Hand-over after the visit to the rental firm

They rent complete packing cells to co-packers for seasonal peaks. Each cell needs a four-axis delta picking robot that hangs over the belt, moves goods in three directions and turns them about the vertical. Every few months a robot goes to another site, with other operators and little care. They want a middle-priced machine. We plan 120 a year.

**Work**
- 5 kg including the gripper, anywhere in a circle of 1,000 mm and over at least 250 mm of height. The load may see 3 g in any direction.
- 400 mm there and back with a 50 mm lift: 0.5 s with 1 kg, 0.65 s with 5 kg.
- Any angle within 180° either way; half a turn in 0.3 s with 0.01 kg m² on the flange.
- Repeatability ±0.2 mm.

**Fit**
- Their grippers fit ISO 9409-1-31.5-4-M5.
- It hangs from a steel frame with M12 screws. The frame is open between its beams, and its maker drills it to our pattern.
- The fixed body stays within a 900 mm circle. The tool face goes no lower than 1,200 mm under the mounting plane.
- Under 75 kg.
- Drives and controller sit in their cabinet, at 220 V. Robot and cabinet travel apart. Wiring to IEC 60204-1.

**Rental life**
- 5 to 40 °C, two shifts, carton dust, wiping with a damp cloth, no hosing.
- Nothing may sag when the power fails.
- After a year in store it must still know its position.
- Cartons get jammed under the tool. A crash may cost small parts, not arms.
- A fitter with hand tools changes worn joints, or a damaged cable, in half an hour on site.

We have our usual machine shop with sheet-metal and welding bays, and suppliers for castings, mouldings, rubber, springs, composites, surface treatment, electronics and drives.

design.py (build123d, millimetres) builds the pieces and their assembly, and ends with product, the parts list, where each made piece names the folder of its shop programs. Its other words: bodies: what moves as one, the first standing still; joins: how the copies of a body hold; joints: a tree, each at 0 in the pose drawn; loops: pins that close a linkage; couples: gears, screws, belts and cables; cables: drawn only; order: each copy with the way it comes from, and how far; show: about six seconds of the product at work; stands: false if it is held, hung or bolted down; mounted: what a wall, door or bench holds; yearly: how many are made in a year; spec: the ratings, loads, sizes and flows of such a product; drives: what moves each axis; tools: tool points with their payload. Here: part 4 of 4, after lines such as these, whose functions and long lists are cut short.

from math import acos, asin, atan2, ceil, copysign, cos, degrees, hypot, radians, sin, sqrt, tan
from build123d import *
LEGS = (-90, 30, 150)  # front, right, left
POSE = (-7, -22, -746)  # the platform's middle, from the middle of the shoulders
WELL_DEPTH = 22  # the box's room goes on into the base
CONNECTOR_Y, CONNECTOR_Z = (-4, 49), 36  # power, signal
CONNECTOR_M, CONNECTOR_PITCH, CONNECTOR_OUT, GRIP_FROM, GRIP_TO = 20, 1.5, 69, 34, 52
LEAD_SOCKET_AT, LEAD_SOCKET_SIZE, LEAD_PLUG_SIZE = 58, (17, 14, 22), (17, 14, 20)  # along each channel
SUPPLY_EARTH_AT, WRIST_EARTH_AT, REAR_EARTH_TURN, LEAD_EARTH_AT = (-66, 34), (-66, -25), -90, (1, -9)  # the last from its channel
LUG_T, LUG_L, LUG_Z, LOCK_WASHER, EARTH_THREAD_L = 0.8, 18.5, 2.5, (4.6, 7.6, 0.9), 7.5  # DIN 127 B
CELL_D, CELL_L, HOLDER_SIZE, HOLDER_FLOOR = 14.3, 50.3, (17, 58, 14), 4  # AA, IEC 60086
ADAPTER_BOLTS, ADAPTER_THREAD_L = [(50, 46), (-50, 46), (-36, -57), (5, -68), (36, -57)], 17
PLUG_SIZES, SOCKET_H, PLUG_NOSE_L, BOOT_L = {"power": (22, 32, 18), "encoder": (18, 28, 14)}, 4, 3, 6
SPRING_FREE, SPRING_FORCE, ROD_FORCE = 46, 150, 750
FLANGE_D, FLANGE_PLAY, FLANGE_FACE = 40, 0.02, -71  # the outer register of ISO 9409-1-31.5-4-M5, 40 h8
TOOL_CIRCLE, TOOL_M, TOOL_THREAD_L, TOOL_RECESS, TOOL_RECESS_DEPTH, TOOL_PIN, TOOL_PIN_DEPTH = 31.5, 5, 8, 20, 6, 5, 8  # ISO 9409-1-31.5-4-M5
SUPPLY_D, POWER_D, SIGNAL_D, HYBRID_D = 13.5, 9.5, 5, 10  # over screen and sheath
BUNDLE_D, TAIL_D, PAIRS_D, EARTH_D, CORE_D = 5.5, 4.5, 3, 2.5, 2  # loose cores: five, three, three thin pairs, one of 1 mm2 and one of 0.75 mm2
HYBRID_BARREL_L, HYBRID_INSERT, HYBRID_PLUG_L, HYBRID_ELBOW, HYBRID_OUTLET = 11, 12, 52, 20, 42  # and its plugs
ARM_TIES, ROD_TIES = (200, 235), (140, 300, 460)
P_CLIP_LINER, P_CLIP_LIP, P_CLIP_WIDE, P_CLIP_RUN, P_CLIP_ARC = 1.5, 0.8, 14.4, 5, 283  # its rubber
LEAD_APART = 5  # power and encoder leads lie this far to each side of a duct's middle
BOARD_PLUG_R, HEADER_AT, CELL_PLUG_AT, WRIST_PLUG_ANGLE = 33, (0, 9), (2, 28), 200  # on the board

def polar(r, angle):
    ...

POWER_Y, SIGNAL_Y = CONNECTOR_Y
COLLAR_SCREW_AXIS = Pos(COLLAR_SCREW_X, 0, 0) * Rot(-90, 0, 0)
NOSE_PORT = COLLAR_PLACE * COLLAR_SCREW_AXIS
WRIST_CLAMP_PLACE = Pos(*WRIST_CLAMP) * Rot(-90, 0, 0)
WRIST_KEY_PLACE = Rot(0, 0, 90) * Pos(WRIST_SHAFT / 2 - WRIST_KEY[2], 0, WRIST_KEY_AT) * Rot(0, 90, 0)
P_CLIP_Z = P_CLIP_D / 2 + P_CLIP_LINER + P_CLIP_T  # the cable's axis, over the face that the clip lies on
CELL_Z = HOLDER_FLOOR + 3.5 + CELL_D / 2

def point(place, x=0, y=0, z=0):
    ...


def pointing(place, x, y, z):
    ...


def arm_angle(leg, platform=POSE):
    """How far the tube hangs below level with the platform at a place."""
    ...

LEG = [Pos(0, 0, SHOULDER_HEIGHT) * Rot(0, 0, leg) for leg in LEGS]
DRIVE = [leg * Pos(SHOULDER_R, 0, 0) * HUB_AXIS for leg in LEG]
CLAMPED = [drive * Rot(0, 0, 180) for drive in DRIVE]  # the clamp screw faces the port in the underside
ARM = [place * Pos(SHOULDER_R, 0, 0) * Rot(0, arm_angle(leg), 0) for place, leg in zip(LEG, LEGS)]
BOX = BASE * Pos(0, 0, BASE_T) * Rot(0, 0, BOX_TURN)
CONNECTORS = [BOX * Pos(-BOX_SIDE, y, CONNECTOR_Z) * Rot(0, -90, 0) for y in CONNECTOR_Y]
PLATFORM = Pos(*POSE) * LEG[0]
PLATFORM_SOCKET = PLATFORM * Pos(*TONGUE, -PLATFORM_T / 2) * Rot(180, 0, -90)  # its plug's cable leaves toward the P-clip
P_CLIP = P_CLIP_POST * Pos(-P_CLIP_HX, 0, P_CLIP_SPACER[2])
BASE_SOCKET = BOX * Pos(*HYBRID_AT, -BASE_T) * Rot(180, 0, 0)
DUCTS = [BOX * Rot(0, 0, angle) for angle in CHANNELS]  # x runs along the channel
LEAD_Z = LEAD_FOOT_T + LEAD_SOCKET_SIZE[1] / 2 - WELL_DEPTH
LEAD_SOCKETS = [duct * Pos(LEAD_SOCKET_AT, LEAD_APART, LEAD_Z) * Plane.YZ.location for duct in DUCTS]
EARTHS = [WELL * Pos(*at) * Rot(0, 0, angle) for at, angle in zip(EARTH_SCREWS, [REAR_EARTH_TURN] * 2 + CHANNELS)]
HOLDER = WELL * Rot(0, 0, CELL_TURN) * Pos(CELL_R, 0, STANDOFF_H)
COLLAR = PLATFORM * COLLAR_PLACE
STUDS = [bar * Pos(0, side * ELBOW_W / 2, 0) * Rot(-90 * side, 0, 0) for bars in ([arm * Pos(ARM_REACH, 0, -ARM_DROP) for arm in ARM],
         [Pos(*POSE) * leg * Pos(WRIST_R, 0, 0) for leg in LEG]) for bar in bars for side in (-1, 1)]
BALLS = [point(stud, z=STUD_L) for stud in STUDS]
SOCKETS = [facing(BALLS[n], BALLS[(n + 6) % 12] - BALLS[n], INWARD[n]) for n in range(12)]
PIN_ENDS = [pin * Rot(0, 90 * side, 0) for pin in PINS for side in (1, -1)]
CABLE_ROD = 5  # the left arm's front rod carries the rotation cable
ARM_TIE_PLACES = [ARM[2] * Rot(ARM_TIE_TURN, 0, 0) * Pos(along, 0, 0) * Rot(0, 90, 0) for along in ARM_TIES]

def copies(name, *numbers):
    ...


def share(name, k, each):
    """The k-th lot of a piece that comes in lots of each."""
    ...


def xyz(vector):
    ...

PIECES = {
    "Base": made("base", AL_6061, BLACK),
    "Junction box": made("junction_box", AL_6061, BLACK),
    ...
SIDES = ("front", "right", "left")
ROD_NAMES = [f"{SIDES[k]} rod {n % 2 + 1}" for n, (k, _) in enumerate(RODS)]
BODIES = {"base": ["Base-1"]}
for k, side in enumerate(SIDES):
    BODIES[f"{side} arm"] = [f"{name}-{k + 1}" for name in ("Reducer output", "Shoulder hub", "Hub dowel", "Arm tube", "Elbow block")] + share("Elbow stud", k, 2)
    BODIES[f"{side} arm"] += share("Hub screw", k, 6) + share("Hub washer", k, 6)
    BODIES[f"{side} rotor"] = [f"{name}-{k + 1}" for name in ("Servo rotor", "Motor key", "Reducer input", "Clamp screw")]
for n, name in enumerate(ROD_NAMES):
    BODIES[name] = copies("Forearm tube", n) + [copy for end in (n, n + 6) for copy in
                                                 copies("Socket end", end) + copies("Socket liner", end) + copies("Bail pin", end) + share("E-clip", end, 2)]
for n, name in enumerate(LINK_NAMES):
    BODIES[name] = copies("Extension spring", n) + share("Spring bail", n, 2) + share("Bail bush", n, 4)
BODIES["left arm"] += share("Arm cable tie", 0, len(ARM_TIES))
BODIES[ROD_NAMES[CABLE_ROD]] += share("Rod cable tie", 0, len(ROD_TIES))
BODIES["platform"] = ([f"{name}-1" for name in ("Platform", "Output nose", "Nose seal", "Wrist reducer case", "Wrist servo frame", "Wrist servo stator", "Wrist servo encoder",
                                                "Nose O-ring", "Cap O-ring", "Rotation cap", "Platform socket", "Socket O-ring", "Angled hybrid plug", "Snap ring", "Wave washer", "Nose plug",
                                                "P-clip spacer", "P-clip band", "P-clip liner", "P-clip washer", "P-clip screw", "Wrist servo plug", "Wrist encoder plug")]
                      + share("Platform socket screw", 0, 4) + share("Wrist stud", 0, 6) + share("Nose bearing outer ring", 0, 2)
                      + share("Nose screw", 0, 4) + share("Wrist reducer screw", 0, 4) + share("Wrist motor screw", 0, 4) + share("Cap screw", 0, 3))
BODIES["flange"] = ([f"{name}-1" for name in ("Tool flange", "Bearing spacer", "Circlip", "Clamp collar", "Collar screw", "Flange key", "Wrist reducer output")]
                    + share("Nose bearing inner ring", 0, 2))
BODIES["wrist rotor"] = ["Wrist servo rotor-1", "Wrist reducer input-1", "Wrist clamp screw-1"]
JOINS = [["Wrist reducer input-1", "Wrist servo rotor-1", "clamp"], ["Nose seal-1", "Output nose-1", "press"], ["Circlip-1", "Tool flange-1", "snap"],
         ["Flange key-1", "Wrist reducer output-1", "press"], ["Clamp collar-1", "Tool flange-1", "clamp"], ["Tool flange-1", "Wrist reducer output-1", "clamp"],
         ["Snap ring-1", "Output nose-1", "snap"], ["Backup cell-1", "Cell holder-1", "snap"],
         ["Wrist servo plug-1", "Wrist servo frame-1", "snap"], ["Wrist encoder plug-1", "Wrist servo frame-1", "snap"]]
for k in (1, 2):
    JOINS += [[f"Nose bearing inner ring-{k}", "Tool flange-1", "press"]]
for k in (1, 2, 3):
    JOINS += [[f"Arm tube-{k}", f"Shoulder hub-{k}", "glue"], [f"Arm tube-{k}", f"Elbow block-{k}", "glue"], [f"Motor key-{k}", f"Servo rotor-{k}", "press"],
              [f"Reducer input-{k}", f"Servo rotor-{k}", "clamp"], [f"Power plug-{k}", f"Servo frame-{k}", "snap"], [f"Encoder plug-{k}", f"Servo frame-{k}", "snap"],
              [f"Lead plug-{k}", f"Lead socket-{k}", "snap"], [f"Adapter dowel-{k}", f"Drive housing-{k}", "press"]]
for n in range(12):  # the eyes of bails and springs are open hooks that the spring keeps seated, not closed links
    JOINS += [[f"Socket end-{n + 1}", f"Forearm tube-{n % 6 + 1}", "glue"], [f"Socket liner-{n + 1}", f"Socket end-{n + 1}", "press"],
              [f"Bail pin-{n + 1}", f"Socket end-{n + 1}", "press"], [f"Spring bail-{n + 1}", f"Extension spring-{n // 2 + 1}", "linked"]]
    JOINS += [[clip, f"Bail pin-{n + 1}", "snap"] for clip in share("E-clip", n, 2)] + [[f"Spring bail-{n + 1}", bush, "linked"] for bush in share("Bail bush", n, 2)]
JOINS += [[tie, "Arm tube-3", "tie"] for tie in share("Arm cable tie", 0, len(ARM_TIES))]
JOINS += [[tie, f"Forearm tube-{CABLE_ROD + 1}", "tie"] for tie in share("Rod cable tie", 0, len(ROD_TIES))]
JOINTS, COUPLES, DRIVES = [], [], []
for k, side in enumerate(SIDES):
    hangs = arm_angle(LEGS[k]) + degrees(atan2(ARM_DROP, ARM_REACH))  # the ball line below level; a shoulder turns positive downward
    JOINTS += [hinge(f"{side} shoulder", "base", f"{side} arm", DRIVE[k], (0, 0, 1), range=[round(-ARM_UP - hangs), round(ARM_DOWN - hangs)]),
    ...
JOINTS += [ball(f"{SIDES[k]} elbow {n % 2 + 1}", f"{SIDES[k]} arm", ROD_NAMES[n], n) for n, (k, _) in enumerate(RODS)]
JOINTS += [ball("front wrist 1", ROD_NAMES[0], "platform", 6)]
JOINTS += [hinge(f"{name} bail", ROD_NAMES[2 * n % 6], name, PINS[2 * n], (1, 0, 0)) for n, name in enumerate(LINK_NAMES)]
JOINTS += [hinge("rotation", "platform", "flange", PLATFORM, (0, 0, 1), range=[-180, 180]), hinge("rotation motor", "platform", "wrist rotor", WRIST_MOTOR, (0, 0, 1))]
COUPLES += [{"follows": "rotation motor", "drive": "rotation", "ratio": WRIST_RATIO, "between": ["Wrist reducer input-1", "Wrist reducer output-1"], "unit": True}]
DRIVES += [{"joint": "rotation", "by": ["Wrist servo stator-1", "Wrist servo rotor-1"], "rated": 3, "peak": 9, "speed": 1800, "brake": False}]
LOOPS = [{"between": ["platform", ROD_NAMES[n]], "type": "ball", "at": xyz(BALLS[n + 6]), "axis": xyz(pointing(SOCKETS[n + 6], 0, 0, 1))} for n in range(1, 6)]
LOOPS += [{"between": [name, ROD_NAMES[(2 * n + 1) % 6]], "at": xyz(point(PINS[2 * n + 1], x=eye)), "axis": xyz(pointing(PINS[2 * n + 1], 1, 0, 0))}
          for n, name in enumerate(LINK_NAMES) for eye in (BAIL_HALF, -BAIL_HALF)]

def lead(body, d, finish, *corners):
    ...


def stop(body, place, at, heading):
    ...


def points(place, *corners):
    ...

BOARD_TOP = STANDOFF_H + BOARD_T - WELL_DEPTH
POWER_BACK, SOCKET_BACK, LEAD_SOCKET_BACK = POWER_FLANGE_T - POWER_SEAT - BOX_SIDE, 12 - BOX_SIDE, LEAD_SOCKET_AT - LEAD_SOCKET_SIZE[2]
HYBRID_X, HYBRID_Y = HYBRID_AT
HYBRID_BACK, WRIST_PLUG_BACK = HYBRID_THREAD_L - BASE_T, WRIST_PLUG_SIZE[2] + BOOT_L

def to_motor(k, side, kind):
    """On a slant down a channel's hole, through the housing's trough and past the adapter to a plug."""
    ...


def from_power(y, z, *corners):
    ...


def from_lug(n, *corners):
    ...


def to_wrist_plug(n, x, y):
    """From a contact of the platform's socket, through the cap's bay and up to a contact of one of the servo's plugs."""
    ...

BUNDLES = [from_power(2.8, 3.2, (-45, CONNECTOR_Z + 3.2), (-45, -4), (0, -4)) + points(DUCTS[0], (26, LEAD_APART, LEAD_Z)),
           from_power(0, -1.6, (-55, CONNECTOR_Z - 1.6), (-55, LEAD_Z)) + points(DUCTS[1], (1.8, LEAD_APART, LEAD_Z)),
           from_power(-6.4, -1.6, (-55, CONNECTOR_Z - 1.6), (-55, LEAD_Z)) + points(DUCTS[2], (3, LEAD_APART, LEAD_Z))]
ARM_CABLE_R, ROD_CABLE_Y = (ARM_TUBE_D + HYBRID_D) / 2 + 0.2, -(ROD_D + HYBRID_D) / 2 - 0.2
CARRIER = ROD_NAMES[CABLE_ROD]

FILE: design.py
# Supply rails, all from the control cabinet, which is left out and holds the mains breaker and each rail's fuse:
#   motor power: four servo drives, 220 V three-phase; 6.5 A rated and 20 A peak to each shoulder, 1.1 A and 3.3 A to the rotation. One screened cable of
#     10 x 1 + 3 x 0.75 + 6 x 0.5 mm2 ends in the Power cable plug. The Power socket's harness is crimped on the bench, and runs to three Lead sockets (23 A), the Hybrid socket (7.5 A)
#     and an earth lug. From there a screened 4 x 1 + 2 x 0.5 mm2 lead runs from each Lead plug to its Power plug (23 A), and the hybrid robot cable, 4 x 0.75 + 3 x 2 x 0.14 mm2 and made to flex at 6 diameters,
#     from the Hybrid plug to the angled one at the Platform socket, whose leads end in the servo's two plugs. Each is made and tested on the bench, and is changed by its plugs.
#   brakes: 24 V supply, 0.4 A each, switched by each drive's brake relay; the two thin cores in each shoulder's power lead
#   encoders: one 5 V supply, 0.5 A; signal socket, the encoder board's resettable fuse, then a 3 x 2 x 0.14 mm2 lead to each encoder; its data pair goes to its drive's input
#   position memory: 3.6 V cell, 0.2 mA, through a resistor and a diode on the board to all four encoders; it is changed with the cabinet off, and 0.47 F bridges 20 minutes
#   earth: the supply's earth core and those of the four motor leads, with their screens, each have a lug and a screw of their own in the base;
#     box, lid, housings and platform are screwed on bare faces
#   stop: the two-channel stop button and the door switches of the robot's guard cut the drives' torque and the brakes' 24 V through a safety relay
CABLES = [
    lead("base", SUPPLY_D, "black rubber", *points(CONNECTORS[0], (0, 0, CONNECTOR_OUT), (0, 0, GRIP_TO))),
    *[lead("base", BUNDLE_D, "orange plastic", *BUNDLES[k], point(DUCTS[k], LEAD_SOCKET_BACK, LEAD_APART, LEAD_Z)) for k in range(3)],
    lead("base", TAIL_D, "orange plastic", *from_power(-3, 4, (-56, CONNECTOR_Z + 4)), *points(BOX, (HYBRID_X + 2, HYBRID_Y - 2, CONNECTOR_Z + 4), (HYBRID_X + 2, HYBRID_Y - 2, HYBRID_BACK))),
    lead("base", EARTH_D, "yellow plastic", *from_power(-2.8, -5.4, (-64, CONNECTOR_Z - 5.4), (SUPPLY_EARTH_AT[0], LUG_Z - WELL_DEPTH)), *from_lug(0)),
    lead("base", CORE_D, "yellow plastic", *from_lug(1, (LUG_L + 3, 0, LUG_Z)), *points(BOX, (HYBRID_X, HYBRID_Y + 3.5, -12), (HYBRID_X, HYBRID_Y + 3.5, HYBRID_BACK))),
    *[lead("base", EARTH_D, "yellow plastic", *from_lug(k + 2, (LUG_L + 4, 0, LUG_Z)), *points(DUCTS[k], (LEAD_SOCKET_BACK - 4, 0, LEAD_Z - 4), (LEAD_SOCKET_BACK, 0, LEAD_Z - 4)))
      for k in range(3)],
    *[lead("base", POWER_D, "orange plastic", point(LEAD_SOCKETS[k], z=LEAD_PLUG_SIZE[2] + BOOT_L), *to_motor(k, 1, "power")) for k in range(3)],
    *[lead("base", SIGNAL_D, "green plastic", *points(DUCTS[k], *[(r, -LEAD_APART, BOARD_TOP + 2.5) for r in (BOARD_PLUG_R, 50)]), *to_motor(k, -1, "encoder")) for k in range(3)],
    lead("base", SIGNAL_D, "green plastic", *points(BOX, (SOCKET_BACK, SIGNAL_Y, CONNECTOR_Z), (-45, SIGNAL_Y, CONNECTOR_Z), (*HEADER_AT, CONNECTOR_Z), (*HEADER_AT, BOARD_TOP))),
    lead("base", CORE_D, "red plastic", *points(HOLDER, (0, HOLDER_SIZE[1] / 2, CELL_Z), (0, 37, CELL_Z), (-15, 37, CELL_Z)), *points(BOX, (*CELL_PLUG_AT, 23), (*CELL_PLUG_AT, BOARD_TOP))),
    lead("base", PAIRS_D, "green plastic", *points(BOX, *[(*polar(r, WRIST_PLUG_ANGLE), BOARD_TOP + 1.5) for r in (BOARD_PLUG_R, 44)],
                                                   (HYBRID_X - 3, HYBRID_Y, BOARD_TOP), (HYBRID_X - 3, HYBRID_Y, HYBRID_BACK))),
    {"d": HYBRID_D, "finish": "black rubber", "through": [
        # 400 mm hang free under the shoulder, from the plug to the arm's first tie
        stop("base", BASE_SOCKET, (0, 0, HYBRID_PLUG_L), (0, 0, 1)), stop("base", LEG[2], (101, 18, -56), (0.35, -0.3, -0.9)),
        stop("base", LEG[2], (172, -21, -104), (0.9, -0.35, 0.1)), stop("left arm", ARM[2], (101, -39, -46), (0.7, 0, 0.7)),
        *[stop("left arm", tie, (ARM_CABLE_R, 0, 0), (0, 0, 1)) for tie in ARM_TIE_PLACES],
        # 490 mm bow round the outside of the elbow, clear of its ball joints, to the rod's first tie
        stop("left arm", ARM[2], (356, -30, 28), (1, 0.2, 0)), stop("left arm", ARM[2], (434, 17, 1), (0.35, 0.7, -0.6)),
        stop(CARRIER, SOCKETS[CABLE_ROD], (56, -23, 6), (-0.4, -0.15, 0.9)),
        *[stop(CARRIER, SOCKETS[CABLE_ROD], (0, ROD_CABLE_Y, along), (0, 0, 1)) for along in ROD_TIES],
        # 455 mm hang free from the last tie to the P-clip, and bend to no less than 8 diameters' radius anywhere in the workspace
        stop("platform", PLATFORM, (-27, -232, 33), (-0.12, 0.54, -0.83)), stop("platform", PLATFORM, (-45, -140, -25), (-0.13, 1, -0.12)),
        *[stop("platform", P_CLIP, (0, side * P_CLIP_WIDE / 2, P_CLIP_Z), (0, -1, 0)) for side in (1, -1)], stop("platform", PLATFORM_SOCKET, (-HYBRID_OUTLET, 0, HYBRID_ELBOW), (1, 0, 0))]},
    *[lead("platform", CORE_D, finish, *to_wrist_plug(0, x, y))
      for x, y, finish in ((1.1, 1.1, "orange plastic"), (1.1, -1.1, "orange plastic"), (-1.1, 1.1, "orange plastic"), (-1.1, -1.1, "yellow plastic"))],
    lead("platform", PAIRS_D, "green plastic", *to_wrist_plug(1, 0, 0)),
]


def put(names, place, heading, travel):
    return {"put": names, "from": xyz(pointing(place, *heading)), "travel": travel}


def group(name, steps, place, heading, travel):
    return [{"group": name, "steps": steps}, put([f"@{name}"], place, heading, travel)]


ABOVE, BELOW = (0, 0, 1), (0, 0, -1)


def drive_steps(k):
    """A drive unit is built on the bench with its two leads laid in, and comes up under the base. Its clamp screw is drawn tight through the port once the motor is on."""
    drive, n = DRIVE[k], k + 1
    reducer = [{"put": [f"Reducer {part}-{n}" for part in ("case", "seal", "output", "input")] + share("Reducer bearing", k, 2)}, put([f"Clamp screw-{n}"], CLAMPED[k], (0, 1, 0), 30),
               put([f"Motor adapter-{n}"], drive, ABOVE, 80), put(share("Reducer screw", k, 8), drive, BELOW, 50), put([f"Reducer O-ring-{n}"], drive, BELOW, 30)]
    motor = [{"put": [f"Servo {part}-{n}" for part in ("frame", "stator", "rotor", "front bearing", "rear bearing", "brake", "encoder")]},
             put([f"Motor key-{n}"], CLAMPED[k], (-1, 0, 0), 20)]
    steps = [{"put": [f"Drive housing-{n}"]}, put(share("Housing dowel", k, 2), drive, (0, 1, 0), 30), put([f"Adapter dowel-{n}"], drive, ABOVE, 50)]
    steps += group(f"reducer {n}", reducer, drive, ABOVE, 160) + [put(share("Adapter screw", k, len(ADAPTER_BOLTS)), drive, ABOVE, 60)]
    steps += group(f"motor {n}", motor, drive, ABOVE, 80) + [put(share("Motor screw", k, 4), drive, ABOVE, 180)]
    steps += [put([f"Port plug-{n}"], drive, (0, -1, 0), 20), put([f"Housing O-ring-{n}"], drive, (0, 1, 0), 30)]
    return group(f"drive {n}", steps, drive, (0, -1, 0), 60) + [put(share("Pad screw", k, 2) + share("Housing screw", k, 3), drive, (0, 1, 0), 70)]


def cover_steps(k):
    drive, n = DRIVE[k], k + 1
    return [put([f"Power plug-{n}", f"Encoder plug-{n}"], drive, (0, 1, 0), 30), put([f"Cover gasket-{n}"], drive, ABOVE, 150), put([f"Motor cover-{n}"], drive, ABOVE, 150),
            put(share("Cover screw", k, 4), drive, ABOVE, 160)]


def arm_steps(k):
    """An arm is bonded in a jig that takes the hub by its face, pilot and dowel hole and the elbow by its studs' threads; it is then bolted to its reducer."""
    arm, n = ARM[k], k + 1
    steps = [{"put": [f"Shoulder hub-{n}"]}, put([f"Arm tube-{n}"], arm, (1, 0, 0), 50), put([f"Elbow block-{n}"], arm, (1, 0, 0), 50)]
    steps += [put(copies("Elbow stud", s), STUDS[s], ABOVE, 25) for s in (2 * k, 2 * k + 1)]
    return ([put([f"Hub dowel-{n}"], arm, (0, -1, 0), 20)] + group(f"arm {n}", steps, arm, (0, -1, 0), 30)
            + [put(share(name, k, 6), arm, (0, -1, 0), 80) for name in ("Hub washer", "Hub screw")])


def rod_steps(n):
    """A rod is bonded in a jig whose two posts take the sockets by cup and flat, and fitted out."""
    steps = [{"put": copies("Forearm tube", n)}]
    for end in (n, n + 6):
        socket = SOCKETS[end]
        steps += [put(copies("Socket end", end), socket, BELOW, 40), put(copies("Socket liner", end), socket, (0, 1, 0), 20), put(copies("Bail pin", end), socket, (1, 0, 0), 40)]
        for tip in (2 * end, 2 * end + 1):
            steps += [put(copies("Bail bush", tip), PIN_ENDS[tip], ABOVE, 20), put(copies("E-clip", tip), PIN_ENDS[tip], (0, -1, 0), 15)]
        steps += [{"put": copies("Spring bail", end), "in_place": "opened"}]  # hooked over its two bushes
    return group(ROD_NAMES[n], steps, SOCKETS[n], (0, -1, 0), 15)


def platform_steps():
    """The spindle is pressed in against a sleeve on the upper inner ring, which backs the lower one through the spacer. Its collar is drawn tight through the port once the reducer is on."""
    nose = [{"put": ["Output nose-1"]}, put(["Nose bearing outer ring-1", "Nose bearing inner ring-1"], PLATFORM, ABOVE, 40), put(["Snap ring-1"], PLATFORM, ABOVE, 30),
            put(["Wave washer-1", "Bearing spacer-1"], PLATFORM, BELOW, 30),
            put(["Nose bearing outer ring-2", "Nose bearing inner ring-2"], PLATFORM, BELOW, 25), put(["Nose seal-1"], PLATFORM, BELOW, 20),
            put(["Tool flange-1"], PLATFORM, BELOW, 60), put(["Circlip-1"], PLATFORM, ABOVE, 30)]
    nose += group("collar", [{"put": ["Clamp collar-1"]}, put(["Collar screw-1"], COLLAR * COLLAR_SCREW_AXIS, ABOVE, 25)], PLATFORM, ABOVE, 30)
    reducer = [{"put": [f"Wrist reducer {part}-1" for part in ("case", "output", "input")]}, put(["Flange key-1"], PLATFORM * WRIST_KEY_PLACE, ABOVE, 15),
               put(["Wrist clamp screw-1"], PLATFORM * WRIST_CLAMP_PLACE, ABOVE, 30)]
    steps = [{"put": ["Platform-1"]}] + [put(copies("Wrist stud", s), STUDS[s + 6], ABOVE, 18) for s in range(6)]
    steps += [put(["Nose O-ring-1"], PLATFORM, BELOW, 15)] + group("nose", nose, PLATFORM, BELOW, 30) + [put(share("Nose screw", 0, 4), PLATFORM, BELOW, 60)]
    steps += group("wrist reducer", reducer, PLATFORM, ABOVE, 50) + [put(share("Wrist reducer screw", 0, 4), PLATFORM, ABOVE, 60), put(["Nose plug-1"], PLATFORM * NOSE_PORT, ABOVE, 25)]
    steps += [put([f"Wrist servo {part}-1" for part in ("frame", "stator", "rotor", "encoder")], PLATFORM, ABOVE, 40), put(share("Wrist motor screw", 0, 4), PLATFORM, ABOVE, 80)]
    socket = [{"put": ["Platform socket-1"]}, put(["Socket O-ring-1"], PLATFORM, ABOVE, 15)]
    steps += group("platform socket", socket, PLATFORM, BELOW, 20) + [put(share("Platform socket screw", 0, 4), PLATFORM, BELOW, 30)]
    steps += [put(["Wrist servo plug-1", "Wrist encoder plug-1"], PLATFORM, BELOW, 15)]  # in the open; the cap carries no lead
    steps += [put(["Cap O-ring-1"], PLATFORM, ABOVE, 120), put(["Rotation cap-1"], PLATFORM, ABOVE, 120), put(share("Cap screw", 0, 3), PLATFORM, ABOVE, 120)]
    return group("platform", steps, PLATFORM, BELOW, 50)


ORDER = [
    {"put": ["Base-1"]},
    *[step for k in range(3) for step in drive_steps(k)],
    put(["Hybrid socket-1"], BOX, BELOW, 20), put(["Hybrid plug-1"], BOX, BELOW, 20),
    put(share("Box dowel", 0, 2) + ["Box O-ring-1"], BOX, ABOVE, 30), put(["Junction box-1"], BOX, ABOVE, 40), put(share("Box screw", 0, 4), BOX, ABOVE, 80),
    {"group": "power socket", "steps": [{"put": ["Power socket-1"]}, put(["Power gasket-1"], CONNECTORS[0], ABOVE, 25)]},
    {"put": ["@power socket"], "path": [xyz(pointing(BOX, 1, 0, 0) * 25), [0, 0, 60]]}, put(share("Power socket screw", 0, 4), CONNECTORS[0], ABOVE, 30),
    put(["Signal socket-1", "Signal cable plug-1"], CONNECTORS[1], ABOVE, 30), put(["Power cable plug-1"], CONNECTORS[0], ABOVE, 30),  # the plugs come with the cabinet's cables
    *[put(share(name, 0, len(EARTHS)), BOX, ABOVE, 100) for name in ("Earth terminal", "Earth washer", "Earth screw")],
    *[step for k in range(3) for step in group(f"lead {k + 1}", [{"put": copies("Lead socket", k)}, put(copies("Lead plug", k), LEAD_SOCKETS[k], ABOVE, 15)], BOX, ABOVE, 100)],
    put(share("Lead socket screw", 0, 6) + share("Standoff", 0, 5), BOX, ABOVE, 100),
    put(["Encoder board-1", "Cell holder-1"], BOX, ABOVE, 70), put(share("Board screw", 0, 3) + share("Holder screw", 0, 2), BOX, ABOVE, 70), put(["Backup cell-1"], BOX, ABOVE, 70),
    put(["Lid O-ring-1"], BOX, ABOVE, 20), put(["Box lid-1"], BOX, ABOVE, 20), put(share("Lid screw", 0, 5), BOX, ABOVE, 40),
    *[step for k in range(3) for step in cover_steps(k) + arm_steps(k)],
    *platform_steps(),  # it waits on a stand until the springs are in
    *[step for n in range(6) for step in rod_steps(n)],
    *[{"put": copies("Extension spring", n), "in_place": "opened"} for n in range(6)],  # stretched 4.5 mm further with spring pliers and hung in
    *[put(names, PLATFORM, BELOW, 30) for names in (["Angled hybrid plug-1"], ["P-clip spacer-1"], ["P-clip band-1", "P-clip liner-1"], ["P-clip washer-1"], ["P-clip screw-1"])],
    *[{"put": [tie], "in_place": "tied"} for tie in share("Arm cable tie", 0, len(ARM_TIES)) + share("Rod cable tie", 0, len(ROD_TIES))],
]


def go_to(x, y, z, turn, seconds):
    move = {f"{side} shoulder": round(arm_angle(leg, (x, y, z)) - arm_angle(leg), 1) for side, leg in zip(SIDES, LEGS)}
    return {"move": {**move, "rotation": turn}, "seconds": seconds}


BELT, LIFT = -960, 110
SHOW = [go_to(-300, 0, BELT + LIFT, -90, 0.7), go_to(-300, 0, BELT, -90, 0.4), go_to(-300, 0, BELT + LIFT, -90, 0.3),
        go_to(300, 0, BELT + LIFT, 120, 0.8), go_to(300, 0, BELT, 120, 0.3), go_to(300, 0, BELT + LIFT, 120, 0.3),
        go_to(0, -300, BELT + LIFT, 0, 0.6), go_to(0, -300, BELT, 0, 0.3), go_to(0, -300, BELT + LIFT, 0, 0.3),
        go_to(0, 300, BELT + LIFT, -120, 0.8), go_to(0, 300, BELT, -120, 0.3), go_to(0, 300, BELT + LIFT, -120, 0.3), go_to(*POSE, 0, 0.7)]

product = {
    "name": "Four-axis delta picking robot",
    "yearly": 120,
    "pieces": PIECES,
    "bodies": BODIES,
    "joins": JOINS,
    "joints": JOINTS,
    "loops": LOOPS,
    "couples": COUPLES,
    "drives": DRIVES,
    "tools": [{"on": "Tool flange-1", "at": xyz(point(PLATFORM, z=FLANGE_FACE)), "payload_kg": 5}],
    "cables": CABLES,
    "order": ORDER,
    "show": SHOW,
    "stands": False,
    "mounted": ["Base-1"],
    "spec": {"grams": 67000, "volts": 220, "watts": 3100, "mates": [["Tool flange-1", f"PCD {TOOL_CIRCLE}"]],
             "loads": [{"on": "Tool flange-1", "newtons": 200, "way": [0, 0, -1], "at": xyz(point(PLATFORM, z=FLANGE_FACE))},  # the rated load, lifted at 3 g
                       {"on": "Tool flange-1", "newtons": 155, "way": [0, -0.95, -0.32], "at": xyz(point(PLATFORM, z=FLANGE_FACE))},  # and carried level at 3 g
                       {"on": "Wrist stud-1", "newtons": ROD_FORCE, "way": xyz(pointing(SOCKETS[6], 0, 0, 1)), "at": xyz(BALLS[6])}]},  # what that puts into one rod at most
}
